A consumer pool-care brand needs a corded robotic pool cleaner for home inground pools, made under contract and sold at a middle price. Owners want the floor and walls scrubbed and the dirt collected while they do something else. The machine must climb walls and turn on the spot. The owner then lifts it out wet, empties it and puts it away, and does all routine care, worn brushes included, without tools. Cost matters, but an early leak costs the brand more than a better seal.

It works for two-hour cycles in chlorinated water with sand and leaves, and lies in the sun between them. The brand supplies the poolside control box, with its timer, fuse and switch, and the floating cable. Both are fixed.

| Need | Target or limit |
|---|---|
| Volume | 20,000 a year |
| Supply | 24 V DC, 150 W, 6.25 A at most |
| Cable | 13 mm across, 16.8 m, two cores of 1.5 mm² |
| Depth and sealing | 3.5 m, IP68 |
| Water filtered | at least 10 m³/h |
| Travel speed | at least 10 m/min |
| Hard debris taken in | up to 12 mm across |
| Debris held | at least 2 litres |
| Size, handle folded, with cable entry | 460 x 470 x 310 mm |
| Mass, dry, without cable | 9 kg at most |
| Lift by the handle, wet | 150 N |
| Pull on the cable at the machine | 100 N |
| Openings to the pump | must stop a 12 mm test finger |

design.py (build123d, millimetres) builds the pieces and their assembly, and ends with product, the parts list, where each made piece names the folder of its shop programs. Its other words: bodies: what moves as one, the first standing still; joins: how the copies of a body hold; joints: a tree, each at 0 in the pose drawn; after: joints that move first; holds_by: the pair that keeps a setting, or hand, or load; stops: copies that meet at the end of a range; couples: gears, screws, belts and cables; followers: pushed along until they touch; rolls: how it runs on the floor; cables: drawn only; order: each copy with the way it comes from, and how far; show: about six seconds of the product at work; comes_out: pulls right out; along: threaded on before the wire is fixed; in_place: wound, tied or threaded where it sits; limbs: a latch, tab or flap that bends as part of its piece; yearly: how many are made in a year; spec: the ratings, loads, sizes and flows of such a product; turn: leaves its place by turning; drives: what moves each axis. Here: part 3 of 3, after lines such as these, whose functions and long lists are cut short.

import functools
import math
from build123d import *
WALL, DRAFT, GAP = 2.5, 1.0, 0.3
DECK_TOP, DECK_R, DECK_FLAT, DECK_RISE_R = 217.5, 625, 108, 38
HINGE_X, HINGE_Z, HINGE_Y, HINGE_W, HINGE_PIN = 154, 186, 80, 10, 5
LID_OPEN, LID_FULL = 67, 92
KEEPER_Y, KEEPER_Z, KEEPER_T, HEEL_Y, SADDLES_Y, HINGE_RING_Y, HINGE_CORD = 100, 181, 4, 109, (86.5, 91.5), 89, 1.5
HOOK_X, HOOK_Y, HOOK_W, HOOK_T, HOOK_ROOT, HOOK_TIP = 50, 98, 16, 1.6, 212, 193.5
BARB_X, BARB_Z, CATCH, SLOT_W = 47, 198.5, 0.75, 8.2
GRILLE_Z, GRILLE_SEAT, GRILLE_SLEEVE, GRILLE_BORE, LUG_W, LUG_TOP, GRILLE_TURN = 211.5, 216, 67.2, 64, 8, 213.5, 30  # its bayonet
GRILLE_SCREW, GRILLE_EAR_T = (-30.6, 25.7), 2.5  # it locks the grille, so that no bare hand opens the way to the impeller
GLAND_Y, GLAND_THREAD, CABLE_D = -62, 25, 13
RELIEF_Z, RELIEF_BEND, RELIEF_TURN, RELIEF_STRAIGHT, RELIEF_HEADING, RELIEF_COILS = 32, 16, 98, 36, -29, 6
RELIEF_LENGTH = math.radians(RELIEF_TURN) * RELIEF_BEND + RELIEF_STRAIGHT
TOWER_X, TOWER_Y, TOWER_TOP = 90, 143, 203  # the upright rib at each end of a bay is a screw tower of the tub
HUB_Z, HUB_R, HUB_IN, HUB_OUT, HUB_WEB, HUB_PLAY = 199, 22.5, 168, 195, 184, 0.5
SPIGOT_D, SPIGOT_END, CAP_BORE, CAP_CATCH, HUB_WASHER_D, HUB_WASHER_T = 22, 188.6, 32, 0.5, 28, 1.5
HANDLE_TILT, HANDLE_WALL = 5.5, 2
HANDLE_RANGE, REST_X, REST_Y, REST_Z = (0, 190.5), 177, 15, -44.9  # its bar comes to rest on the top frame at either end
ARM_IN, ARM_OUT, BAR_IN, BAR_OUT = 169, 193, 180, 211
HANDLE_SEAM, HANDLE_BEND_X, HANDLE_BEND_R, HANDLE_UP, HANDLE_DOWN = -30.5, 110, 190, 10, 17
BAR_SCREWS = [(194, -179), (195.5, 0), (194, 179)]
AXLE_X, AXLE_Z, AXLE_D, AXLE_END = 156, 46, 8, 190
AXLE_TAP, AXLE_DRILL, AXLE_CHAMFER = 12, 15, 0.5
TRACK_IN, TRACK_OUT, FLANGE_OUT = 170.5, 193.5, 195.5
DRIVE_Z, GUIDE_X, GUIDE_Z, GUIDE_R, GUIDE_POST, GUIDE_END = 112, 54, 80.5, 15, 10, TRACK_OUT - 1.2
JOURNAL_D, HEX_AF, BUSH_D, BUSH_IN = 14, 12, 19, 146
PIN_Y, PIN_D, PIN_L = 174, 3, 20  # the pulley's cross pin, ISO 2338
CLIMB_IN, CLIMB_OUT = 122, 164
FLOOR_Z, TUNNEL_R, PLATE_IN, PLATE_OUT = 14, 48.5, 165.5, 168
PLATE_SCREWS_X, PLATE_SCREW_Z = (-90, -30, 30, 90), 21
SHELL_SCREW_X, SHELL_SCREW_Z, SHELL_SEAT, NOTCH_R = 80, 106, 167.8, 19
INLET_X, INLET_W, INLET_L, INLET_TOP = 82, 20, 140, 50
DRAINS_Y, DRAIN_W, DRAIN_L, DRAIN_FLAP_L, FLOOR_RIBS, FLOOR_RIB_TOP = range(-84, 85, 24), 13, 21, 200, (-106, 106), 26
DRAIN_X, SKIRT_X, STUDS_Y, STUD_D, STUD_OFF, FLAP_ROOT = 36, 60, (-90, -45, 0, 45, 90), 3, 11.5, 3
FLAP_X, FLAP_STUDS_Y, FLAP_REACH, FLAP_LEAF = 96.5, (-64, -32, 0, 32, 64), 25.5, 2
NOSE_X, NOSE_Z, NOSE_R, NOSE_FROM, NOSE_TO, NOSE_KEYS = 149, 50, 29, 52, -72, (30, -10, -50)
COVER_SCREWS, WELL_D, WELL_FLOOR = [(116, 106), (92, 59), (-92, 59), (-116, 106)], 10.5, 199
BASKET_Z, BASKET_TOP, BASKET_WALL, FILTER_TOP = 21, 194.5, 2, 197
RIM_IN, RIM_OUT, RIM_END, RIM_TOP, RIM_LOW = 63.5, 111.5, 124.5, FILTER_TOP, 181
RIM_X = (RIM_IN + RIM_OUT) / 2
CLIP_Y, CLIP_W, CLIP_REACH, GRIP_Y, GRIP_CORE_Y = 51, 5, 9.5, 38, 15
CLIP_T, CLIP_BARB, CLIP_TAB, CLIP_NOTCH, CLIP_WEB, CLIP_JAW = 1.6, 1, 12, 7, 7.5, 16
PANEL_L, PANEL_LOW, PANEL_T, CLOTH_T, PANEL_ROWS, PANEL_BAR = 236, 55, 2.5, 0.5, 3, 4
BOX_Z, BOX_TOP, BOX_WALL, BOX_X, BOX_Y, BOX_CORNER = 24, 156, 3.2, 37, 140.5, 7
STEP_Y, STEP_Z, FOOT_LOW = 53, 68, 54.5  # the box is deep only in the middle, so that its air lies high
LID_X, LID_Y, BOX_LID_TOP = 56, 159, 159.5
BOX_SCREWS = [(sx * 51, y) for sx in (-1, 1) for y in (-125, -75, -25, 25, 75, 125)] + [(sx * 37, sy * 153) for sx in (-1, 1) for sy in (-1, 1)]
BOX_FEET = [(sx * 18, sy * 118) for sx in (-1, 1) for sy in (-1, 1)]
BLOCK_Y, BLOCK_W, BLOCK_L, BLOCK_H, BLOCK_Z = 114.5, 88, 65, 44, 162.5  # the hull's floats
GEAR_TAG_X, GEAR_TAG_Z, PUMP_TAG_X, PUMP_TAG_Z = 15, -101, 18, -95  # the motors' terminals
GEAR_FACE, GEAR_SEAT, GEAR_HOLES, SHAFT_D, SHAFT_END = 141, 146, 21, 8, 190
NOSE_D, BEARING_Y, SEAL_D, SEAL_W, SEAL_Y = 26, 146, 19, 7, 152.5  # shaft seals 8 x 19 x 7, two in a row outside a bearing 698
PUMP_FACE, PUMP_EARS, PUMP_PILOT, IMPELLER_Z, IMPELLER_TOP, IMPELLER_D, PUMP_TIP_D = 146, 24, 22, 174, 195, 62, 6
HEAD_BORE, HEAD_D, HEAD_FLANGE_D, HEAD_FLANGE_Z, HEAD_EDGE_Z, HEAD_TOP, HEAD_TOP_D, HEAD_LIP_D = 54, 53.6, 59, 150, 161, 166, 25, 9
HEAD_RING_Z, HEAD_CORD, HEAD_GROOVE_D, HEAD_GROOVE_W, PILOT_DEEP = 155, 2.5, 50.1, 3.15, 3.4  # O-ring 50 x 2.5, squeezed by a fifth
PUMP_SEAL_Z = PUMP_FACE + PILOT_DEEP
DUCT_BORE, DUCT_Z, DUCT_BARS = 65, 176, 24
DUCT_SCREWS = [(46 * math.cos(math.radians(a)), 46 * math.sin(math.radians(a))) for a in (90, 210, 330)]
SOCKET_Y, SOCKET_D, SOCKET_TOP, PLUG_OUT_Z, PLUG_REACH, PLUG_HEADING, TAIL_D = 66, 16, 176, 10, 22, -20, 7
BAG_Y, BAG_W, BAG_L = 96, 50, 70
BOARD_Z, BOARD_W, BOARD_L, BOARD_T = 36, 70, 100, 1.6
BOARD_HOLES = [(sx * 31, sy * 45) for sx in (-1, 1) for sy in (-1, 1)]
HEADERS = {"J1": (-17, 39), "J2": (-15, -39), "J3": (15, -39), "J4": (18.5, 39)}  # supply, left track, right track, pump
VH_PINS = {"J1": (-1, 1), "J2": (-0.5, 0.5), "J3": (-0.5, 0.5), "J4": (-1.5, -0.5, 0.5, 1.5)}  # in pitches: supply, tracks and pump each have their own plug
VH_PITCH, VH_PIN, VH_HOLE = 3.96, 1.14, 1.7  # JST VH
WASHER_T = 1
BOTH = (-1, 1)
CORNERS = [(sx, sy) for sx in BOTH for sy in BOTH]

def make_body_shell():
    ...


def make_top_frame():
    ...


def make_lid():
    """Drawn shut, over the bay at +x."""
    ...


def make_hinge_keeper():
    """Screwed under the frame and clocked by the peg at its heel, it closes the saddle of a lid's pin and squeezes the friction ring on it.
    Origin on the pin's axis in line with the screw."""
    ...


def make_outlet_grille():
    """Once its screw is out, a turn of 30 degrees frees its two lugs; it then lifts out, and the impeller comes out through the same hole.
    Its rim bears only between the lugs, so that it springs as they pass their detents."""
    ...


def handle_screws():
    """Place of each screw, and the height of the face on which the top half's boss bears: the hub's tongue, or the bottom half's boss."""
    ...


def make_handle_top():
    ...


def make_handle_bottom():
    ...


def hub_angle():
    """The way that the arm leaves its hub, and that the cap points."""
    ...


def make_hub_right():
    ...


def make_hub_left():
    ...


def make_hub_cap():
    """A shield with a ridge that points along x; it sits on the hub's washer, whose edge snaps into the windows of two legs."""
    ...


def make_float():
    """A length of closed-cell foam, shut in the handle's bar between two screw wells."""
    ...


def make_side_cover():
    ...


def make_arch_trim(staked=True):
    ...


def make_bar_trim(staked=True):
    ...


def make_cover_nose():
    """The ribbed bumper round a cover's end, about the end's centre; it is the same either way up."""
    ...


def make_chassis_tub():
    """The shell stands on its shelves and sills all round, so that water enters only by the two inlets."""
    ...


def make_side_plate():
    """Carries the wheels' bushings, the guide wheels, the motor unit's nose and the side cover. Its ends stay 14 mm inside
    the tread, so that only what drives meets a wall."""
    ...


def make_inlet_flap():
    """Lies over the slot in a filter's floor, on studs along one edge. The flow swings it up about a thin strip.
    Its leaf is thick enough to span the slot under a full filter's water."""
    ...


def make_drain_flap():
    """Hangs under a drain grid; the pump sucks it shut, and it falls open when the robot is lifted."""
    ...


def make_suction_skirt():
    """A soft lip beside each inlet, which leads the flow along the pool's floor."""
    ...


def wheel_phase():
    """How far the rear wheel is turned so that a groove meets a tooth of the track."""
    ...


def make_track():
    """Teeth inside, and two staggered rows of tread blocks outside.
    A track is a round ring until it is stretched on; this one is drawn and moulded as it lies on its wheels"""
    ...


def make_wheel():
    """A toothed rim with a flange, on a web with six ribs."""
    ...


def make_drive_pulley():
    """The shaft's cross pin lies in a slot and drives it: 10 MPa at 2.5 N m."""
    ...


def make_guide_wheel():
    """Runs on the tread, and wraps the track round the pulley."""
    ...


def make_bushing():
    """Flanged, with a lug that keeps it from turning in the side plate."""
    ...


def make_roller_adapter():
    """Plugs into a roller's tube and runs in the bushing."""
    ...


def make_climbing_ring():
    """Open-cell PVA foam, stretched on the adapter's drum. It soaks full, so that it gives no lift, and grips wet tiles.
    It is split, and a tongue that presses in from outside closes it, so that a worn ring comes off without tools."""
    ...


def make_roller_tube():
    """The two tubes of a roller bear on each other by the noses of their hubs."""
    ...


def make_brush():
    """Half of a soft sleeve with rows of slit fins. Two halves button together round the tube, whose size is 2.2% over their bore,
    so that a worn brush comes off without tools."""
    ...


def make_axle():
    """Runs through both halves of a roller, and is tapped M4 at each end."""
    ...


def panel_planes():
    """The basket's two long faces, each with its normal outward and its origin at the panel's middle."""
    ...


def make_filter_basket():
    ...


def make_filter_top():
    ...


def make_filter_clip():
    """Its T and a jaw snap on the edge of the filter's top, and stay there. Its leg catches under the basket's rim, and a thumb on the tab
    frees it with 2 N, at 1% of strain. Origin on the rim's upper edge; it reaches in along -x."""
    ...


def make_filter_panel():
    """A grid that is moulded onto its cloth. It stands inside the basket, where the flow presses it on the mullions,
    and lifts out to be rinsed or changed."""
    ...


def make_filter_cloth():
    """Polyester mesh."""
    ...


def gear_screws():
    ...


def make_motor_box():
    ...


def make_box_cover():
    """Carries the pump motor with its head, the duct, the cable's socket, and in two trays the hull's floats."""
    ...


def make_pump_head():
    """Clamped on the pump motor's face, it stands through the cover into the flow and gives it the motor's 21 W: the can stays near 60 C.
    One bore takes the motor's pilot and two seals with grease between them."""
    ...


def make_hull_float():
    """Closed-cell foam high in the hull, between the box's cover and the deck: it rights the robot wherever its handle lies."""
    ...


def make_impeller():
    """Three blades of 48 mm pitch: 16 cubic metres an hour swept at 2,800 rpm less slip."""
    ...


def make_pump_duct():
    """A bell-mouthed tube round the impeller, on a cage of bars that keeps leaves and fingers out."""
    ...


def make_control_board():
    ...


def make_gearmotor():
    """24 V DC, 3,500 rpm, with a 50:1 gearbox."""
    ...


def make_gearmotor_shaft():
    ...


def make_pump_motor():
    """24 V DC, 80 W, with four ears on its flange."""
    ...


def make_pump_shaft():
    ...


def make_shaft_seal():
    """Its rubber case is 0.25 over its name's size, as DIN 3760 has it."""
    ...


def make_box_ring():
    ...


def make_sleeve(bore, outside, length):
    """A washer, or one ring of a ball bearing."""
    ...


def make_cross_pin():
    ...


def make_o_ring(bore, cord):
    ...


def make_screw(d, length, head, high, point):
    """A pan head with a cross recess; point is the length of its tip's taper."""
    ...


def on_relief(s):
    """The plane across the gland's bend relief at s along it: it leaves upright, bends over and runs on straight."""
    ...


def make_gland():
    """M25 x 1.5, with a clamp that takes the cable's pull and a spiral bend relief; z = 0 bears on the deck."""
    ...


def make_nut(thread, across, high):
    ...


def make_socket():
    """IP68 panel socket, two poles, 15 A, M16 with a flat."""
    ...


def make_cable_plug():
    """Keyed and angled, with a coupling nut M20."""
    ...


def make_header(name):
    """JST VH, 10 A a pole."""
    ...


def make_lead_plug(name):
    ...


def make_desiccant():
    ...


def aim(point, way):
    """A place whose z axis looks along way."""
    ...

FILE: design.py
def about(x, z, degrees):
    return Pos(x, 0, z) * Rot(0, degrees, 0) * Pos(-x, 0, -z)


def copies(name, numbers):
    return [f"{name}-{k}" for k in (range(1, numbers + 1) if isinstance(numbers, int) else numbers)]


UP, DOWN, OUT = (0, 0, 1), (0, 0, -1), (0, 1, 0)
SIDES = ENDS = [Rot(0, 0, 180), Rot(0, 0, 0)]  # left and right of what is drawn at +y; front and rear of what is drawn at +x
HANDLE = Pos(0, 0, HUB_Z) * Rot(0, -HANDLE_TILT, 0)
ROLLERS = [side * Pos(s * AXLE_X, 0, AXLE_Z) * Rot(0, s * (90 - wheel_phase()) - 90, 0) for side, way in zip(SIDES, (-1, 1))
    for s in (-way, way)]  # left front, left rear, right front, right rear
BUSHINGS = [side * Pos(s * AXLE_X, 0, AXLE_Z) for side, way in zip(SIDES, (-1, 1)) for s in (-way, way)]
GUIDES = [side * Pos(s * GUIDE_X, 0, GUIDE_Z) for side, way in zip(SIDES, (-1, 1)) for s in (-way, way)]
DRIVES = [side * Pos(0, 0, DRIVE_Z) for side in SIDES]
LIDS = [end * about(HINGE_X, HINGE_Z, LID_OPEN) for end in ENDS]
INLET_FLAPS = [end * Pos(FLAP_X, 0, INLET_TOP + BASKET_WALL) * Rot(180, 0, 0) for end in ENDS]
PANELS = [end * plane.location * Pos(0, 0, -BASKET_WALL) * Rot(0, 180, 0) for end in ENDS for plane in panel_planes()]
CLIPS = [end * Pos(x, s * CLIP_Y, RIM_TOP) * Rot(0, 0, turn) for end in ENDS for x, turn in ((RIM_IN, 180), (RIM_OUT, 0)) for s in BOTH]
DRAIN_FLAPS = [end * Pos(DRAIN_X - STUD_OFF, 0, FLOOR_Z) for end in ENDS]
GLAND = Pos(0, GLAND_Y, DECK_TOP + GAP) * Rot(0, 0, RELIEF_HEADING)
BOARD = Pos(0, 0, BOARD_Z)
HEADER_PLACES = {name: BOARD * Pos(x, y, BOARD_T) for name, (x, y) in HEADERS.items()}

if __name__ == "__main__":
    case_screw, long_screw, big_screw, small_screw = make_screw(3.5, 13, 6.6, 2.9, 2.8), make_screw(3.5, 16, 6.6, 2.9, 2.8), make_screw(4.2, 16, 8,
        3.5, 3.4), make_screw(2.9, 9.5, 5.5, 2.4, 2.3)
    keeper_screw, root_screw, hinge_ring = make_screw(2.9, 13, 5.5, 2.4, 2.3), make_screw(3.5, 19, 6.6, 2.9, 2.8), make_o_ring(HINGE_PIN - 0.5, HINGE_CORD)
    m4_screw, m3_screw = make_screw(4, 10, 8, 3.1, 0.5), make_screw(3, 8, 5.6, 2.4, 0.4)
    wide_washer, hub_washer, cross_pin = make_sleeve(4.3, 16, WASHER_T), make_sleeve(4.3, HUB_WASHER_D, HUB_WASHER_T), make_cross_pin()
    inner_ring, outer_ring, seal = make_sleeve(8, 11.5, 6), make_sleeve(11.5, 19, 6), make_shaft_seal()
    side_plate, inlet_flap, drain_flap, skirt = make_side_plate(), make_inlet_flap(), make_drain_flap(), make_suction_skirt()
    lid, keeper, hub_cap, foam, hull_float = make_lid(), make_hinge_keeper(), make_hub_cap(), make_float(), make_hull_float()
    cover, arch_trim, bar_trim, nose = make_side_cover(), make_arch_trim(), make_bar_trim(), make_cover_nose()
    track, wheel, pulley, guide, bushing = make_track(), make_wheel(), make_drive_pulley(), make_guide_wheel(), make_bushing()
    adapter, tube, brush, climbing_ring, axle = make_roller_adapter(), make_roller_tube(), make_brush(), make_climbing_ring(), make_axle()
    basket, filter_top, clip, panel, cloth = make_filter_basket(), make_filter_top(), make_filter_clip(), make_filter_panel(), make_filter_cloth()
    gearmotor, gear_shaft, header, lead_plug = make_gearmotor(), make_gearmotor_shaft(), make_header("J2"), make_lead_plug("J2")
    assembly = Compound(children=[
        Pos() * make_chassis_tub(),  # Chassis tub-1
        *[side * side_plate for side in SIDES],  # Side plate

        *[side * aim((x, PLATE_OUT, PLATE_SCREW_Z), OUT) * case_screw for side in SIDES for x in PLATE_SCREWS_X],  # Plate screw
        *[place * drain_flap for place in DRAIN_FLAPS],  # Drain flap
        *[end * Pos(SKIRT_X, 0, FLOOR_Z) * skirt for end in ENDS],  # Suction skirt
        Pos() * make_body_shell(),  # Body shell-1
        *[side * aim((s * SHELL_SCREW_X, SHELL_SEAT, SHELL_SCREW_Z), OUT) * case_screw for side in SIDES for s in BOTH],  # Shell screw
        Pos() * make_top_frame(),  # Top frame-1
        *[aim((sx * TOWER_X, sy * TOWER_Y, TOWER_TOP - 2), DOWN) * big_screw for sx, sy in CORNERS],  # Frame screw
        Pos() * make_outlet_grille(),  # Outlet grille-1
        Pos(*GRILLE_SCREW, DECK_TOP + GRILLE_EAR_T) * small_screw,  # Grille screw-1
        GLAND * make_gland(),  # Cable gland-1
        Pos(0, GLAND_Y, DECK_TOP - 9) * make_nut(GLAND_THREAD, 30, 6),  # Gland nut-1
        *[place * lid for place in LIDS],  # Lid
        *[Pos(sx * HINGE_X, sy * KEEPER_Y, HINGE_Z) * Rot(0, 0, 90 - 90 * sy) * keeper for sx, sy in CORNERS],  # Hinge keeper
        *[aim((sx * HINGE_X, sy * KEEPER_Y, KEEPER_Z - KEEPER_T), DOWN) * keeper_screw for sx, sy in CORNERS],  # Keeper screw
        *[aim((sx * HINGE_X, sy * HINGE_RING_Y, HINGE_Z), OUT) * hinge_ring for sx, sy in CORNERS],  # Hinge ring
        HANDLE * make_handle_top(),  # Handle top-1
        HANDLE * make_handle_bottom(),  # Handle bottom-1
        *[HANDLE * Pos(x, y, z + 2) * root_screw for x, y, z in handle_screws()[:2]],  # Root screw
        *[HANDLE * Pos(x, y, z + 2) * long_screw for x, y, z in handle_screws()[2:]],  # Handle screw
        *[HANDLE * aim(((BAR_IN + BAR_OUT) / 2, s * BAR_SCREWS[2][1] / 2, HANDLE_SEAM + (HANDLE_UP - HANDLE_DOWN) / 2), OUT) * foam for s in BOTH],  # Float
        HANDLE * make_hub_left(),  # Left hub-1
        HANDLE * make_hub_right(),  # Right hub-1
        *[HANDLE * Rot(0, -hub_angle(), 0) * aim((0, s * (HUB_OUT + HUB_PLAY), 0), (0, s, 0)) * hub_cap for s in BOTH],  # Hub cap
        *[side * aim((0, SPIGOT_END, HUB_Z), OUT) * hub_washer for side in SIDES],  # Hub washer
        *[side * aim((0, SPIGOT_END + HUB_WASHER_T, HUB_Z), OUT) * big_screw for side in SIDES],  # Hub screw
        *[side * cover for side in SIDES],  # Side cover
        *[side * arch_trim for side in SIDES],  # Arch trim
        *[side * bar_trim for side in SIDES],  # Bar trim
        *[side * Pos(s * NOSE_X, 0, NOSE_Z) * Rot(0, s * (90 - NOSE_KEYS[1]) - 90, 0) * nose for side in SIDES for s in BOTH],  # Cover nose
        *[side * aim((x, WELL_FLOOR, z), OUT) * case_screw for side in SIDES for x, z in COVER_SCREWS],  # Cover screw
        *[side * Pos(0, (TRACK_IN + TRACK_OUT) / 2, 0) * track for side in SIDES],  # Track
        *[place * pulley for place in DRIVES],  # Drive pulley
        *[place * Pos(-PIN_L / 2, PIN_Y, 0) * Rot(0, 90, 0) * cross_pin for place in DRIVES],  # Cross pin
        *[place * aim((0, SHAFT_END + GAP + WALL, 0), OUT) * m4_screw for place in DRIVES],  # Pulley screw
        *[place * guide for place in GUIDES],  # Guide wheel
        *[place * aim((0, GUIDE_END, 0), OUT) * wide_washer for place in GUIDES],  # Guide washer
        *[place * aim((0, GUIDE_END + WASHER_T, 0), OUT) * big_screw for place in GUIDES],  # Guide screw
        *[place * bushing for place in BUSHINGS],  # Bushing
        *[place * wheel for place in ROLLERS],  # Wheel
        *[place * adapter for place in ROLLERS],  # Roller adapter
        *[place * tube for place in ROLLERS],  # Roller tube
        *[place * Rot(0, turn, 0) * brush for place in ROLLERS for turn in (0, 180)],  # Brush
        *[place * aim((0, CLIMB_IN, 0), OUT) * climbing_ring for place in ROLLERS],  # Climbing ring
        *[aim((s * AXLE_X, 0, AXLE_Z), OUT) * axle for s in BOTH],  # Axle
        *[place * aim((0, AXLE_END, 0), OUT) * wide_washer for place in BUSHINGS],  # Wheel washer
        *[place * aim((0, AXLE_END + WASHER_T, 0), OUT) * m4_screw for place in BUSHINGS],  # Wheel screw
        *[end * basket for end in ENDS],  # Filter basket
        *[end * filter_top for end in ENDS],  # Filter top
        *[place * clip for place in CLIPS],  # Filter clip
        *[place * Pos(0, 0, PANEL_T - CLOTH_T) * cloth for place in PANELS],  # Filter cloth
        *[place * panel for place in PANELS],  # Filter panel
        *[place * inlet_flap for place in INLET_FLAPS],  # Inlet flap
        Pos() * make_motor_box(),  # Motor box-1
        Pos() * make_box_cover(),  # Box cover-1
        Pos(0, 0, BOX_TOP - 1.2) * make_box_ring(),  # Box ring-1
        *[Pos(x, y, BOX_LID_TOP) * long_screw for x, y in BOX_SCREWS],  # Box screw
        *[aim((x, y, FOOT_LOW - WALL), DOWN) * big_screw for x, y in BOX_FEET],  # Foot screw
        *[aim((0, s * BLOCK_Y, BLOCK_Z + BLOCK_H / 2), OUT) * hull_float for s in BOTH],  # Hull float
        *[place * aim((0, GEAR_FACE, 0), OUT) * gearmotor for place in DRIVES],  # Gearmotor
        *[place * aim((0, GEAR_FACE, 0), OUT) * gear_shaft for place in DRIVES],  # Gearmotor shaft
        *[side * aim((x, GEAR_SEAT, z), OUT) * m4_screw for side in SIDES for x, z in gear_screws()],  # Sealing screw
        *[place * aim((0, BEARING_Y, 0), OUT) * outer_ring for place in DRIVES],  # Bearing outer ring
        *[place * aim((0, BEARING_Y, 0), OUT) * inner_ring for place in DRIVES],  # Bearing inner ring
        *[place * aim((0, SEAL_Y + k * SEAL_W, 0), OUT) * seal for k in (0, 1) for place in DRIVES],  # Shaft seal
        *[Pos(0, 0, PUMP_SEAL_Z + k * SEAL_W) * seal for k in (1, 0)],  # Pump seal
        Pos() * make_pump_head(),  # Pump head-1
        Pos(0, 0, HEAD_RING_Z) * make_o_ring(HEAD_BORE - 4, HEAD_CORD),  # Head ring-1
        Pos(0, 0, PUMP_FACE) * make_pump_motor(),  # Pump motor-1
        Pos(0, 0, PUMP_FACE) * make_pump_shaft(),  # Pump shaft-1
        *[aim((sx * PUMP_EARS, sy * PUMP_EARS, PUMP_FACE - 3), DOWN) * case_screw for sx, sy in CORNERS],  # Pump screw
        Pos() * make_impeller(),  # Impeller-1
        Pos(0, 0, IMPELLER_TOP + 2) * m3_screw,  # Impeller screw-1
        Pos() * make_pump_duct(),  # Pump duct-1
        *[Pos(x, y, DUCT_Z + 2) * case_screw for x, y in DUCT_SCREWS],  # Duct screw
        Pos(0, SOCKET_Y, BOX_LID_TOP) * make_socket(),  # Cable socket-1
        Pos(0, SOCKET_Y, BOX_TOP - 4) * make_nut(SOCKET_D, 21, 4),  # Socket nut-1
        Pos(0, SOCKET_Y, SOCKET_TOP) * make_cable_plug(),  # Cable plug-1
        BOARD * make_control_board(),  # Control board-1
        *[BOARD * Pos(x, y, BOARD_T) * small_screw for x, y in BOARD_HOLES],  # Board screw
        *[HEADER_PLACES[name] * header for name in ("J2", "J3")],  # Header
        HEADER_PLACES["J1"] * make_header("J1"),  # Supply header-1
        HEADER_PLACES["J4"] * make_header("J4"),  # Pump header-1
        *[HEADER_PLACES[name] * lead_plug for name in ("J2", "J3")],  # Lead plug
        HEADER_PLACES["J1"] * make_lead_plug("J1"),  # Supply plug-1
        HEADER_PLACES["J4"] * make_lead_plug("J4"),  # Pump plug-1
        Pos(0, BAG_Y, STEP_Z + BOX_WALL) * make_desiccant(),  # Desiccant-1
    ])


# ---------------------------------------------------------------- product

TEAL, WHITE, GREY, BLACK, CREAM = "#08b4d6 plastic", "#f4f1f2 plastic", "#77737a plastic", "#17161a plastic", "#f3e8cf plastic"
CORNER_NAMES = ["left front", "left rear", "right front", "right rear"]
GEARMOTOR, PUMP_MOTOR = "DC gear motor 24 V 20 W, 50:1, 70 rpm", "DC motor 24 V 80 W, 2800 rpm, with hard-chromed shaft and thermal protector"


def made(name, material, finish, **more):
    return {name: {"folder": name.lower().replace(" ", "_"), "material": material, "finish": finish, **more}}


def bought(what, *names, **more):
    return {name: {"bought": what, **more} for name in names}


def thread(male, d, pitch, z0, z1, x=0, y=0):
    return {"male": male, "d": d, "pitch": pitch, "from": [x, y, z0], "to": [x, y, z1]}


def put(names, way, travel):
    return {"put": names, "from": list(way), "travel": travel}


def each_side(name, travel, count=1, first=0):
    """The left copies go in from -y, the right ones from +y."""
    return [put(copies(name, range(first + k * count + 1, first + (k + 1) * count + 1)), (0, s, 0), travel) for k, s in enumerate(BOTH)]


def point(place, *local):
    return [round(v, 2) for v in (place * Pos(*local)).position]


def way(place, *local):
    return [round(v, 4) for v in (place * Pos(*local)).position - place.position]


def lead(finish, d, *route):
    return {"d": d, "finish": finish, "through": [["chassis", list(at), list(along)] for at, along in route]}


def lead_pair(header, d, route):
    """A red and a black wire, from the plug on a header along route(side), side being -1 or 1."""
    return [lead(finish, d, (point(HEADER_PLACES[header], s * VH_PINS[header][-1] * VH_PITCH, 0, 16.5), UP), *route(s))
        for s, finish in zip(BOTH, ("red plastic", "black plastic"))]


def to_gear_tag(side, s):
    """The last of the way to a gearmotor's lower (s = -1) or upper tag."""
    z = DRIVE_Z + s * GEAR_TAG_X
    return [((3 * side * (s + 1), side * 32, z - 10), UP), ((0, side * (GEAR_FACE + GEAR_TAG_Z), z), (0, side, 0))]


def roller_group(k):
    halves = [{"group": f"{CORNER_NAMES[n - 1]} half", "steps": [{"put": [f"Roller tube-{n}"]}, put([f"Roller adapter-{n}"], (0, s, 0), 20),
        put([f"Climbing ring-{n}"], (0, s, 0), 75), put([f"Brush-{2 * n - 1}"], way(ROLLERS[n - 1], *UP), 50),
        put([f"Brush-{2 * n}"], way(ROLLERS[n - 1], *DOWN), 55)]} for n, s in ((k, -1), (k + 2, 1))]
    return [*halves, {"group": f"roller {k}", "steps": [{"put": [f"Axle-{k}"]},
        *[put([f"@{half['group']}"], (0, s, 0), 200) for half, s in zip(halves, BOTH)]]}]


def filter_group(k):
    panels = [{"group": f"panel {n}", "steps": [{"put": [f"Filter cloth-{n}"]}, put([f"Filter panel-{n}"], way(PANELS[n - 1], *DOWN), 10)]}
        for n in (2 * k - 1, 2 * k)]
    top = {"group": f"filter top {k}", "steps": [{"put": [f"Filter top-{k}"]},
        *[put([f"Filter clip-{n}"], way(CLIPS[n - 1], 1, 0, 0), 20) for n in range(4 * k - 3, 4 * k + 1)]]}
    return [*panels, top, {"group": f"filter {k}", "steps": [{"put": [f"Filter basket-{k}"]}, put([f"Inlet flap-{k}"], UP, 160),
        *[put([f"@panel {n}"], way(PANELS[n - 1], *OUT), 150) for n in (2 * k - 1, 2 * k)], put([f"@filter top {k}"], UP, 30)]}]


def cover_group(k, s):
    return {"group": f"side cover {k}", "steps": [{"put": [f"Side cover-{k}"]}, put([f"Arch trim-{k}", f"Bar trim-{k}"], (0, s, 0), 20),
        put(copies("Cover nose", (2 * k - 1, 2 * k)), (0, -s, 0), 45)]}


HANDLE_UPWARD = way(HANDLE, *UP)
RELIEF = [(point(GLAND * on_relief(s).location, 0, 0, 0), way(GLAND * on_relief(s).location, *UP)) for s in (0, 14, 27, RELIEF_LENGTH)]
GLAND_END = point(GLAND, 0, 0, -11)
HOOKS = [(f"{end} lid's hook {n}", f"Lid-{k}", place, s * HOOK_Y) for k, (end, place) in enumerate(zip(("front", "rear"), LIDS), 1)
    for n, s in enumerate(BOTH, 1)]
SHUT = {"front lid": -LID_OPEN, "rear lid": -LID_OPEN}
BOARD_HEADERS, BOARD_PLUGS = [*copies("Header", 2), "Supply header-1", "Pump header-1"], [*copies("Lead plug", 2), "Supply plug-1", "Pump plug-1"]
CLIP_NAMES = [f"{end} filter's clip {n}" for end in ("front", "rear") for n in range(1, 5)]
SUCKING = {"front inlet flap": 75, "rear inlet flap": 75}  # a throat of 17 mm, which a leaf or an acorn opens to the slot's 20

product = {
    "name": "Robotic pool cleaner, corded, 150 W",
    "yearly": 20000,
    "pieces": {
        **made("Chassis tub", "ASA", GREY), **made("Side plate", "ASA", GREY), **made("Body shell", "ASA", WHITE), **made("Top frame", "ASA", TEAL),
        **made("Lid", "ASA", WHITE), **made("Hinge keeper", "acetal (POM)", WHITE), **made("Outlet grille", "ASA", WHITE),
        **made("Drain flap", "TPE", BLACK), **made("Inlet flap", "TPE", BLACK), **made("Suction skirt", "TPE", BLACK),
        **made("Handle top", "ASA", TEAL), **made("Handle bottom", "ASA", WHITE), **made("Left hub", "ASA", WHITE), **made("Right hub", "ASA", WHITE),
        **made("Hub cap", "acetal (POM)", BLACK), **made("Float", "foam", "white foam"), **made("Hull float", "foam", "white foam"),
        **made("Side cover", "ASA", TEAL), **made("Arch trim", "ASA", "#2a2224 plastic", set=True), **made("Bar trim", "ASA", BLACK, set=True),
        **made("Cover nose", "TPE", BLACK),
        **made("Track", "TPU", "black rubber"), **made("Wheel", "acetal (POM)", BLACK), **made("Drive pulley", "acetal (POM)", WHITE),
        **made("Guide wheel", "acetal (POM)", WHITE), **made("Bushing", "HDPE", WHITE), **made("Roller adapter", "acetal (POM)", GREY),
        **made("Roller tube", "PP", GREY), **made("Brush", "TPE", "#c8c3d4 plastic"), **made("Climbing ring", "foam", "#8d888e foam"),
        **made("Axle", "stainless steel 316", "stainless steel",
            threads=[thread(False, 4, 0.7, s * AXLE_END, s * (AXLE_END - AXLE_TAP)) for s in BOTH]),
        **made("Filter basket", "PP", BLACK), **made("Filter top", "ABS", CREAM), **made("Filter clip", "acetal (POM)", BLACK),
        **made("Filter panel", "PP", BLACK), **made("Filter cloth", "fabric", "#b9a27c fabric"),
        **made("Motor box", "PP-GF30", BLACK), **made("Box cover", "PP-GF30", BLACK), **made("Impeller", "PP-GF30", "#d9d5d2 plastic"),
        **made("Pump duct", "ASA", "#b9b5bb plastic"), **made("Pump head", "aluminium 6061-T6", "dark grey anodised aluminium"),
        **made("Control board", "FR4", "green"),
        **bought("TAPPING 3.5x13", "Plate screw", "Shell screw", "Cover screw", "Pump screw", "Duct screw", finish="stainless steel",
            material="stainless steel 316"),
        **bought("TAPPING 3.5x16", "Box screw", "Handle screw", finish="stainless steel", material="stainless steel 316"),
        **bought("TAPPING 3.5x19", "Root screw", finish="stainless steel", material="stainless steel 316"),
        **bought("ISO2338 3x20", "Cross pin", finish="stainless steel", material="stainless steel 316"),
        **bought("TAPPING 4.2x16", "Frame screw", "Hub screw", "Guide screw", "Foot screw", finish="stainless steel", material="stainless steel 316"),
        **bought("TAPPING 2.9x13", "Keeper screw", finish="stainless steel", material="stainless steel 316"),
        **bought("TAPPING 2.9x9.5", "Board screw", "Grille screw", finish="stainless steel", material="stainless steel 316"),
        **bought("pan head screw M4x10, cross recess, with nylon locking patch", "Pulley screw", "Wheel screw", finish="stainless steel",
            material="stainless steel 316", grams=1.9, threads=[thread(True, 4, 0.7, 0, -10)]),
        **bought("pan head screw M3x8, cross recess, with nylon locking patch", "Impeller screw", finish="stainless steel",
            material="stainless steel 316", grams=0.8, threads=[thread(True, 3, 0.5, 0, -8)]),
        **bought("pan head sealing screw M4x10, nitrile ring under the head, nylon locking patch", "Sealing screw", finish="stainless steel",
            material="stainless steel 316", grams=2, threads=[thread(True, 4, 0.7, 0, -10)]),
        **bought("wide washer 4.3 x 16 x 1", "Guide washer", "Wheel washer", finish="stainless steel", material="stainless steel 316", grams=1.5),
        **bought("wide washer 4.3 x 28 x 1.5", "Hub washer", finish="stainless steel", material="stainless steel 316", grams=7.2),
        **bought("ORING 50x2.5", "Head ring", material="rubber NBR"), **bought("ORING 4.5x1.5", "Hinge ring", material="rubber EPDM"),
        **bought("O-ring 230 x 3, NBR 70", "Box ring", finish="black rubber", material="rubber NBR", grams=6),
        **bought("twin-lip shaft seal 8 x 19 x 7, NBR, stainless spring", "Shaft seal", finish="black rubber", material="rubber NBR", grams=3),
        **bought("twin-lip pressure shaft seal 8 x 19 x 7, NBR, stainless spring, 1 bar at 3000 rpm", "Pump seal", finish="black rubber",
            material="rubber NBR", grams=3),
        **bought("BEARING 698", "Bearing outer ring", "Bearing inner ring"),
        **bought(GEARMOTOR, "Gearmotor", finish="zinc steel", grams=620,
            threads=[thread(False, 4, 0.7, 0, -8, sx * GEAR_HOLES, sy * GEAR_HOLES) for sx, sy in CORNERS]),
        **bought(GEARMOTOR, "Gearmotor shaft", finish="stainless steel", material="stainless steel 316", grams=26,
            threads=[thread(False, 4, 0.7, SHAFT_END - GEAR_FACE, SHAFT_END - GEAR_FACE - 11)]),
        **bought(PUMP_MOTOR, "Pump motor", finish="blackened steel", grams=820),
        **bought(PUMP_MOTOR, "Pump shaft", finish="stainless steel", material="stainless steel 316", grams=27,
            threads=[thread(False, 3, 0.5, IMPELLER_TOP - 0.5 - PUMP_FACE, IMPELLER_TOP - 9.5 - PUMP_FACE)]),
        **bought("cable gland M25 x 1.5 with strain relief clamp and spiral bend relief, IP68", "Cable gland", finish=BLACK, material="PA6", grams=32,
            threads=[thread(True, GLAND_THREAD, 1.5, 0, -11)]),
        **bought("gland lock nut M25 x 1.5", "Gland nut", finish=BLACK, material="PA6", grams=3, threads=[thread(False, GLAND_THREAD, 1.5, 0, 6)]),
        **bought("panel socket IP68, 2 poles, 15 A, with gasket", "Cable socket", finish=BLACK, material="PA6", grams=14,
            threads=[thread(True, SOCKET_D, 1, 0, -9), thread(True, 20, 1, SOCKET_TOP - BOX_LID_TOP, 6)]),
        **bought("socket lock nut M16 x 1", "Socket nut", finish=BLACK, material="PA6", grams=1, threads=[thread(False, SOCKET_D, 1, 0, 4)]),
        **bought("angled cable plug IP68, 2 poles, 15 A, keyed, with coupling nut and screw terminals", "Cable plug", finish=WHITE, material="PA6", grams=16,
            threads=[thread(False, 20, 1, 0, -8)]),
        **bought("JST VH header, 2 poles, 10 A", "Header", finish=WHITE, material="PA6", grams=0.6),
        **bought("JST VH plug, 2 poles, 10 A", "Lead plug", finish=WHITE, material="PA6", grams=0.8),
        **bought("JST VH header, 3 ways with 2 poles, 10 A", "Supply header", finish=WHITE, material="PA6", grams=0.8),
        **bought("JST VH plug, 3 ways with 2 poles, 10 A", "Supply plug", finish=WHITE, material="PA6", grams=1),
        **bought("JST VH header, 4 poles, 10 A", "Pump header", finish=WHITE, material="PA6", grams=1.2),
        **bought("JST VH plug, 4 poles, 10 A", "Pump plug", finish=WHITE, material="PA6", grams=1.4),
        **bought("silica gel bag 30 g", "Desiccant", finish="#c9a56b fabric", material="fabric", grams=30),
    },
    "bodies": {  # each axle floats free in both halves of its roller, and is counted with the left one
        "chassis": ["Chassis tub-1"],
        **{f"{side} pulley": [f"{name}-{k}" for name in ("Gearmotor shaft", "Bearing inner ring", "Cross pin", "Drive pulley", "Pulley screw")]
            for k, side in enumerate(("left", "right"), 1)},
        **{f"{corner} roller": [f"{name}-{k}" for name in ("Wheel", "Roller adapter", "Roller tube", "Climbing ring")] + copies("Brush", (2 * k - 1, 2 * k))
           + ([f"Axle-{k}", *copies("Wheel washer", (k, k + 2)), *copies("Wheel screw", (k, k + 2))] if k < 3 else [])
           for k, corner in enumerate(CORNER_NAMES, 1)},
        **{f"{corner} guide": [f"Guide wheel-{k}"] for k, corner in enumerate(CORNER_NAMES, 1)},
        "impeller": ["Pump shaft-1", "Impeller-1", "Impeller screw-1"],
        "handle": ["Handle top-1", "Handle bottom-1", "Left hub-1", "Right hub-1", *copies("Root screw", 2), *copies("Handle screw", 3), *copies("Float", 2)],
        "front lid": ["Lid-1", *copies("Hinge ring", (1, 2))], "rear lid": ["Lid-2", *copies("Hinge ring", (3, 4))],
        **{f"{end} filter": [f"Filter basket-{k}", f"Inlet flap-{k}", *copies("Filter cloth", (2 * k - 1, 2 * k)),
            *copies("Filter panel", (2 * k - 1, 2 * k))] for k, end in enumerate(("front", "rear"), 1)},
        **{f"{end} filter top": [f"Filter top-{k}", *copies("Filter clip", range(4 * k - 3, 4 * k + 1))] for k, end in enumerate(("front", "rear"), 1)},
    },
    "joins": [
        *[[f"{name}-{k}", "Chassis tub-1", "snap"] for name in ("Drain flap", "Suction skirt") for k in (1, 2)],
        *[[f"Inlet flap-{k}", f"Filter basket-{k}", "snap"] for k in (1, 2)],
        *[[f"Filter clip-{k}", f"Filter top-{(k + 3) // 4}", "snap"] for k in range(1, 9)],
        *[[f"Filter panel-{k}", f"Filter cloth-{k}", "overmould"] for k in range(1, 5)],
        *[[f"{name}-{k}", f"Side cover-{k}", "stake"] for name in ("Arch trim", "Bar trim") for k in (1, 2)],
        *[[f"Cover nose-{k}", f"Side cover-{(k + 1) // 2}", "press"] for k in range(1, 5)],
        *[[f"Hinge ring-{k}", f"Lid-{(k + 1) // 2}", "press"] for k in range(1, 5)],  # stretched on the pin by a tenth
        *[[f"Hub cap-{k}", f"Hub washer-{k}", "snap"] for k in (1, 2)], ["Outlet grille-1", "Top frame-1", "snap"],
        *[[f"Shaft seal-{k}", "Motor box-1", "press"] for k in range(1, 5)], *[[f"Pump seal-{k}", "Pump head-1", "press"] for k in (1, 2)],
        *[[f"Cross pin-{k}", f"Gearmotor shaft-{k}", "press"] for k in (1, 2)],
        *[[f"Bearing outer ring-{k}", "Motor box-1", "press"] for k in (1, 2)],
        *[[f"Bearing inner ring-{k}", f"Gearmotor shaft-{k}", "press"] for k in (1, 2)],
        *[[header, "Control board-1", "solder"] for header in BOARD_HEADERS],
        *[[plug, header, "press"] for plug, header in zip(BOARD_PLUGS, BOARD_HEADERS)],  # sprung contacts and a latch hold each plug
        *[[f"Roller adapter-{k}", f"Roller tube-{k}", "press"] for k in range(1, 5)],  # lugs carry the torque, and the roller's other half shuts it in
        *[[f"Brush-{2 * k}", f"Brush-{2 * k - 1}", "snap"] for k in range(1, 5)],
        *[[f"Brush-{k}", f"Roller tube-{(k + 1) // 2}", "clamp"] for k in range(1, 9)],
        *[[f"Climbing ring-{k}", f"Roller adapter-{k}", "press"] for k in range(1, 5)],
        *[[f"Hull float-{k}", "Box cover-1", "press"] for k in (1, 2)],
        ["Desiccant-1", "Motor box-1", "press"],
    ],
    "joints": [
        *[{"name": f"{side} drive", "type": "hinge", "on": "chassis", "moves": f"{side} pulley", "at": [0, s * SEAL_Y, DRIVE_Z], "axis": [0, -1, 0]}
            for side, s in zip(("left", "right"), BOTH)],
        *[{"name": f"{corner} roller", "type": "hinge", "on": "chassis", "moves": f"{corner} roller", "at": point(place, 0, BUSH_IN + 10, 0),
            "axis": [0, -1, 0]} for corner, place in zip(CORNER_NAMES, BUSHINGS)],
        *[{"name": f"{corner} guide", "type": "hinge", "on": "chassis", "moves": f"{corner} guide", "at": point(place, 0, TRACK_IN + 10, 0),
            "axis": [0, -1, 0]} for corner, place in zip(CORNER_NAMES, GUIDES)],
        {"name": "pump", "type": "hinge", "on": "chassis", "moves": "impeller", "at": [0, 0, PUMP_FACE], "axis": [0, 0, 1]},
        # The handle swings free: in air it lies on its rests, and under water its floats raise it with 0.3 N m.
        {"name": "handle", "type": "hinge", "on": "chassis", "moves": "handle", "at": [0, 0, HUB_Z], "axis": [0, -1, 0], "range": list(HANDLE_RANGE),
            "after": SHUT, "holds_by": "load"},
        # The hinge rings keep a lid near its balance, as drawn; farther off it falls on its hooks, or past centre on its stop.
        *[{"name": f"{end} lid", "type": "hinge", "on": "chassis", "moves": f"{end} lid", "at": [s * HINGE_X, 0, HINGE_Z], "axis": [0, s, 0],
            "range": [-LID_OPEN, LID_FULL - LID_OPEN],
           "holds_by": [f"Hinge ring-{2 * k}", f"Hinge keeper-{2 * k}"]} for k, end, s in zip((1, 2), ("front", "rear"), BOTH)],
        *[{"name": f"{end} filter", "type": "slide", "on": "chassis", "moves": f"{end} filter", "at": [s * INLET_X, 0, BASKET_Z], "axis": [0, 0, 1],
            "range": [0, 220], "comes_out": True, "holds_by": "hand",
           "after": {f"{end} lid": LID_FULL - LID_OPEN}} for end, s in zip(("front", "rear"), BOTH)],
        *[{"name": f"{end} filter top", "type": "slide", "on": f"{end} filter", "moves": f"{end} filter top", "at": [s * RIM_X, 0, BASKET_TOP],
            "axis": [0, 0, 1], "range": [0, 30], "comes_out": True, "holds_by": "hand",
            "after": {f"{end} lid": LID_FULL - LID_OPEN, **{name: 4.5 for name in CLIP_NAMES[4 * k - 4:4 * k]}}}
            for k, end, s in zip((1, 2), ("front", "rear"), BOTH)],
    ],
    "stops": [
        *[{"joint": "handle", "at": at, "between": [half, "Top frame-1"]} for at, half in zip(HANDLE_RANGE, ("Handle bottom-1", "Handle top-1"))],
        *[{"joint": f"{end} lid", "at": at, "between": [f"Lid-{k}", "Top frame-1"]} for k, end in enumerate(("front", "rear"), 1)
            for at in (-LID_OPEN, LID_FULL - LID_OPEN)],
        *[{"joint": f"{end} filter", "at": 0, "between": [f"Filter basket-{k}", "Chassis tub-1"]} for k, end in enumerate(("front", "rear"), 1)],
        *[{"joint": f"{end} filter top", "at": 0, "between": [f"Filter top-{k}", f"Filter basket-{k}"]} for k, end in enumerate(("front", "rear"), 1)],
    ],
    "limbs": [{"name": name, "of": lid, "box": [[BARB_X - 1, y - HOOK_W / 2 - 1, HOOK_TIP - 1], [HOOK_X + HOOK_T + 1, y + HOOK_W / 2 + 1, HOOK_ROOT]],
               "at": point(place, HOOK_X + HOOK_T / 2, y, HOOK_ROOT), "axis": way(place, 0, -1, 0), "range": [0, 5]} for name, lid, place, y in HOOKS]
    + [{"name": name, "of": f"Filter clip-{k}", "box": [[-CLIP_BARB - 0.5, -CLIP_TAB, RIM_LOW - RIM_TOP - 10], [8, CLIP_TAB, -0.5]],
        "at": point(place, 1, 0, -0.5), "axis": way(place, 0, -1, 0), "range": [0, 4.5]} for k, (name, place) in enumerate(zip(CLIP_NAMES, CLIPS), 1)]
    + [{"name": f"{end} inlet flap", "of": f"Inlet flap-{k}", "box": [[-FLAP_REACH - 1, -INLET_L, -FLAP_LEAF - 1], [-FLAP_ROOT - 1, INLET_L, 1]],
        "at": point(place, -FLAP_ROOT - 1, 0, -0.5), "axis": way(place, 0, -1, 0), "range": [0, 90]}
        for k, (end, place) in enumerate(zip(("front", "rear"), INLET_FLAPS), 1)]
    + [{"name": f"{end} drain flap", "of": f"Drain flap-{k}", "box": [[FLAP_ROOT, -DRAIN_FLAP_L, -2], [25, DRAIN_FLAP_L, 1]],
        "at": point(place, FLAP_ROOT, 0, -0.5), "axis": way(place, 0, 1, 0), "range": [0, 35]}
        for k, (end, place) in enumerate(zip(("front", "rear"), DRAIN_FLAPS), 1)],
    "followers": [{"joint": name, "between": [name, "Top frame-1"], "toward": -1} for name, *_ in HOOKS],
    "couples": [
        *[{"follows": f"{corner} roller", "drive": f"{corner.split()[0]} drive", "between": [f"Wheel-{k}", f"Drive pulley-{(k + 1) // 2}"],
            "belt": f"Track-{(k + 1) // 2}"} for k, corner in enumerate(CORNER_NAMES, 1)],
        *[{"follows": f"{corner} guide", "drive": f"{corner.split()[0]} drive", "between": [f"Guide wheel-{k}", f"Drive pulley-{(k + 1) // 2}"],
            "belt": f"Track-{(k + 1) // 2}", "crossed": True} for k, corner in enumerate(CORNER_NAMES, 1)],
    ],
    "rolls": {"along": [-1, 0, 0], "wheels": [[f"{corner} roller", f"Climbing ring-{k}"] for k, corner in enumerate(CORNER_NAMES, 1)],
        "driven_by": "left front roller"},
    "drives": [  # 70 rpm x 16 teeth x 10 mm = 11.2 m a minute
        *[{"joint": f"{side} drive", "by": [f"Gearmotor-{k}", f"Gearmotor shaft-{k}"], "rated": 1.6, "peak": 2.5, "speed": 420, "brake": False}
            for k, side in enumerate(("left", "right"), 1)],
        {"joint": "pump", "by": ["Pump motor-1", "Pump shaft-1"], "rated": 0.2, "peak": 0.5, "speed": 16800, "brake": False},  # 0.2 N m x 2,800 rpm = 59 W
    ],

    # Rails: 24 V, 4.9 A at the motors' rated load and 6.2 A with all three at their limits, from the control box (6.25 A; a cabinet of its own, left out;
    # its fuse and current limit guard cable and board, and its switch and timer cut all drives), by the floating cable (2 x 1.5 mm2, 1.9 V lost),
    # plug and socket to J1. 5 V, 20 mA from U1 for the controller and U7; 3.3 V, 1 mA from U5 for the tilt sensor U6, which talks through Q2 and Q3.
    # Left gearmotor: bridge U3, J2, 0.5 mm2, 0.8 A, limited to 1.25 A (its peak torque). Right gearmotor: bridge U4, J3, the same.
    # Pump motor: switch Q1, J4, 1 mm2, 3.3 A. The comparator U7 chops it at 5 kHz, at a mean 3.7 A from the rail, which at a start or a jam is 8.3 A round D2
    # (its peak torque); its shunt also tells when it is jammed or out of the water. There are no brakes, encoders or fans.
    # The leads to the box's cover have a loop, so that it lifts off before they are unplugged; all four plugs lie open between the gearmotors.
    # The pump motor's 21 W leave through the pump head, and the 17 W of gearmotors and board through the box's wet walls.
    # The gland's clamp takes a pull on the cable. Under it the cable runs on without its foam, slack, so that the plug carries nothing.
    "cables": [
        lead("#8f8a8a rubber", CABLE_D, (GLAND_END, UP), *RELIEF, ((101, -118, 245), (0.84, -0.46, -0.3)),
            ((141, -140, 218), (0.6, -0.33, -0.73)), ((172, -157, 175), (0.55, -0.2, -0.8)),
             ((237, -156, 110), (0.85, 0.05, -0.5)), ((362, -130, 55), (0.9, 0.3, -0.3)), ((438, -95, 35), (0.85, 0.5, -0.2)),
             ((504, -41, 20), (0.7, 0.7, -0.15)), ((572, 44, CABLE_D / 2), (0.4, 0.9, 0))),
        lead("black rubber", TAIL_D, (GLAND_END, DOWN), ((22, GLAND_Y, 185), (1, 0, 0)), ((52, -32, 186), OUT), ((52, 15, 186), OUT),
            (point(Pos(0, SOCKET_Y, SOCKET_TOP) * Rot(0, 0, PLUG_HEADING), PLUG_REACH, 0, PLUG_OUT_Z), way(Rot(0, 0, PLUG_HEADING), -1, 0, 0))),
        *lead_pair("J1", 2.4, lambda s: [((-27 + 1.5 * s, 46, 78), (-0.3, 0.6, 0.75)), ((-31 + 1.3 * s, 102, 88), OUT), ((-32 + 1.3 * s, 122, 112), UP),
            ((-29 + 1.3 * s, 104, 140), (0, -1, 0)), ((-14, SOCKET_Y + 2 * s, 142), (1, 0, 0)), ((-2, SOCKET_Y + 2 * s, BOX_LID_TOP - 9), UP)]),
        *lead_pair("J2", 1.6, lambda s: [((-7 - 3 * s, -34, 76 + 8 * (s > 0)), UP), *to_gear_tag(-1, s)]),
        *lead_pair("J3", 1.6, lambda s: [((29, -24, 74 + 1.5 * s), (0.5, 0.85, 0.1)), ((33, 0, 74 + 1.5 * s), OUT), ((18, 30, 76 + 3 * s), (-0.9, 0.3, 0.3)),
            *to_gear_tag(1, s)]),
        *lead_pair("J4", 2, lambda s: [((26 + 3 * s, 47, 78), (0.2, 0.6, 0.75)), ((31 + 1.2 * s, 78, 112), UP), ((31 + 1.2 * s, 58, 134), (0, -1, 0)),
            ((31 + 1.2 * s, 37, 112), DOWN), ((31 + 1.2 * s, 31, 66), DOWN), ((14 + 9 * s, 19, 53), (-0.7 + 0.3 * s, -0.45 - 0.45 * s, 0)),
            ((PUMP_TAG_X * s, 0.5, PUMP_FACE + PUMP_TAG_Z + 2), (0, -1, 0))]),
    ],
    "order": [
        {"group": "board", "steps": [{"put": ["Control board-1"]}, put(BOARD_HEADERS, UP, 15)]},
        {"group": "head", "steps": [{"put": ["Pump head-1"]}, put(["Pump seal-1"], DOWN, 25), put(["Pump seal-2"], DOWN, 20), put(["Head ring-1"], UP, 20)]},
        {"group": "pump", "steps": [
            {"put": ["Box cover-1"]}, put(["@head"], DOWN, 30), put(["Cable socket-1"], UP, 25), put(["Socket nut-1"], DOWN, 20),
            put(["Pump motor-1", "Pump shaft-1"], DOWN, 60),
            put(copies("Pump screw", 4), DOWN, 110), put(["Impeller-1"], UP, 30), put(["Impeller screw-1"], UP, 15), put(["Pump duct-1"], UP, 50),
            put(copies("Duct screw", 3), UP, 55)]},
        {"group": "motor unit", "steps": [
            {"put": ["Motor box-1"]}, put(["@board"], UP, 130), put(copies("Board screw", 4), UP, 130), put(["Desiccant-1"], UP, 95),
            *[{"put": [f"Gearmotor-{k}", f"Gearmotor shaft-{k}"], "path": [[0, -s * 52, 0], [0, 0, 80]]} for k, s in enumerate(BOTH, 1)],
            # A sleeve that bears on both rings draws each bearing against its shoulder, by the shaft's thread; the seals go on last, over a thimble.
            *[put([f"Bearing outer ring-{k}", f"Bearing inner ring-{k}"], (0, s, 0), 50) for k, s in enumerate(BOTH, 1)],
            *each_side("Sealing screw", 35, 4), *each_side("Shaft seal", 45), *each_side("Shaft seal", 40, first=2),
            put(BOARD_PLUGS, UP, 125),  # those of pump and supply hang on the cover's loops, and it is held above the box meanwhile
            put(["Box ring-1"], UP, 10), put(["@pump"], UP, 115), put(copies("Box screw", 16), UP, 25)]},
        *roller_group(1), *roller_group(2), cover_group(1, -1), cover_group(2, 1), *filter_group(1), *filter_group(2),
        *[{"group": f"lid {k}", "steps": [{"put": [f"Lid-{k}"]}, *each_side("Hinge ring", 8, first=2 * k - 2)]} for k in (1, 2)],
        {"group": "top", "steps": [
            {"put": ["Top frame-1"]},
            *[{"put": [f"@lid {k}"], "path": [[0, 0, -2.8], [-s * 7, 0, 0], [-s * 8, 0, 4], [-s * 16, 0, 7], [0, 0, 70]]}
                for k, s in enumerate(BOTH, 1)],
            put(copies("Hinge keeper", 4), DOWN, 30), put(copies("Keeper screw", 4), DOWN, 30), put(["Cable gland-1"], UP, 35),
            put(["Gland nut-1"], DOWN, 50)]},
        {"put": ["Chassis tub-1"]}, put([*copies("Drain flap", 2), *copies("Suction skirt", 2)], DOWN, 15), put(["@motor unit"], UP, 180),
        put(copies("Foot screw", 4), DOWN, 60), put(copies("Hull float", 2), UP, 20),
        put(["Side plate-2"], OUT, 80), put(copies("Plate screw", range(5, 9)), OUT, 45), put(copies("Bushing", (3, 4)), OUT, 55),
        put(["@roller 1", "@roller 2"], (0, -1, 0), 400),
        put(["Side plate-1"], (0, -1, 0), 80), put(copies("Plate screw", 4), (0, -1, 0), 45), put(copies("Bushing", 2), (0, -1, 0), 55),
        put(["Body shell-1"], UP, 130), *each_side("Shell screw", 45, 2),
        put(["Cable plug-1"], UP, 60),  # the top, which the cable's slack end hangs from, is held 90 mm up meanwhile
        put(["@top"], UP, 90), put(copies("Frame screw", 4), DOWN, 210),
        {**put(["Outlet grille-1"], UP, 15), "turn": {"at": [0, 0, GRILLE_Z], "axis": list(UP), "angle": GRILLE_TURN}},
        put(["Grille screw-1"], UP, 25),
        put(copies("Cross pin", 2), (1, 0, 0), 25),
        *each_side("Drive pulley", 35), *each_side("Pulley screw", 20), *each_side("Guide wheel", 35, 2), *each_side("Guide washer", 15, 2),
        *each_side("Guide screw", 25, 2),
        *each_side("Wheel", 35, 2), *each_side("Wheel washer", 15, 2), *each_side("Wheel screw", 20, 2),
        {"put": ["Track-1"], "in_place": "wound"}, {"put": ["Track-2"], "in_place": "wound"},  # endless, and stretched over the flanges
        put(["Left hub-1"], (0, -1, 0), 35), put(["Right hub-1"], OUT, 35), *each_side("Hub washer", 15),
        *each_side("Hub screw", 30), *each_side("Hub cap", 15),
        {"put": ["Handle bottom-1"], "path": [way(HANDLE, 4, 0, -5), way(HANDLE, 25, 0, -18), [220, 0, 0]]},
        put(copies("Float", 2), HANDLE_UPWARD, 40), put(["Handle top-1"], HANDLE_UPWARD, 15), put(copies("Root screw", 2) + copies("Handle screw", 3), HANDLE_UPWARD, 30),
        put(["@side cover 1"], (0, -1, 0), 50), put(["@side cover 2"], OUT, 50), *each_side("Cover screw", 30, 4),
        put(["@filter 1", "@filter 2"], UP, 300),
    ],
    "show": [
        {"move": SHUT, "seconds": 1.2},
        {"move": {"handle": 90, "pump": 1440, **SUCKING}, "seconds": 0.8},
        {"move": {"left drive": 840, "right drive": 840, "pump": 5040}, "seconds": 2, "steady": True},
        {"move": {"left drive": 0, "right drive": 0, "pump": 8640}, "seconds": 2, "steady": True},
    ],
    # It displaces 7.3 litres and weighs about 4 N in water, against 7 N of jet. With the handle swinging free, its buoyancy acts 7 mm above its weight
    # and rights it with up to 0.55 N m. Air leaves the filters by their clips' notches, the rollers by their inner ends and the hull by its crests.
    "spec": {
        "grams": 7500,
        "volts": 24, "watts": 150, "ip": 68,
        "flows": [{"of": "water", "bar": 0.05, "in": [INLET_X, 0, FLOOR_Z + 2], "out": [DUCT_BORE / 3, 0, GRILLE_Z - 4],
            "open": {**SHUT, **SUCKING}}],
        "loads": [{"on": "Handle bottom-1", "newtons": 150}, {"joint": "handle", "newtons": 100}, {"joint": "rear lid", "newtons": 30},
            {"on": "Cable gland-1", "newtons": 100, "way": list(UP)}, {"in": "Motor box-1", "bar": 0.35}],
    },
}
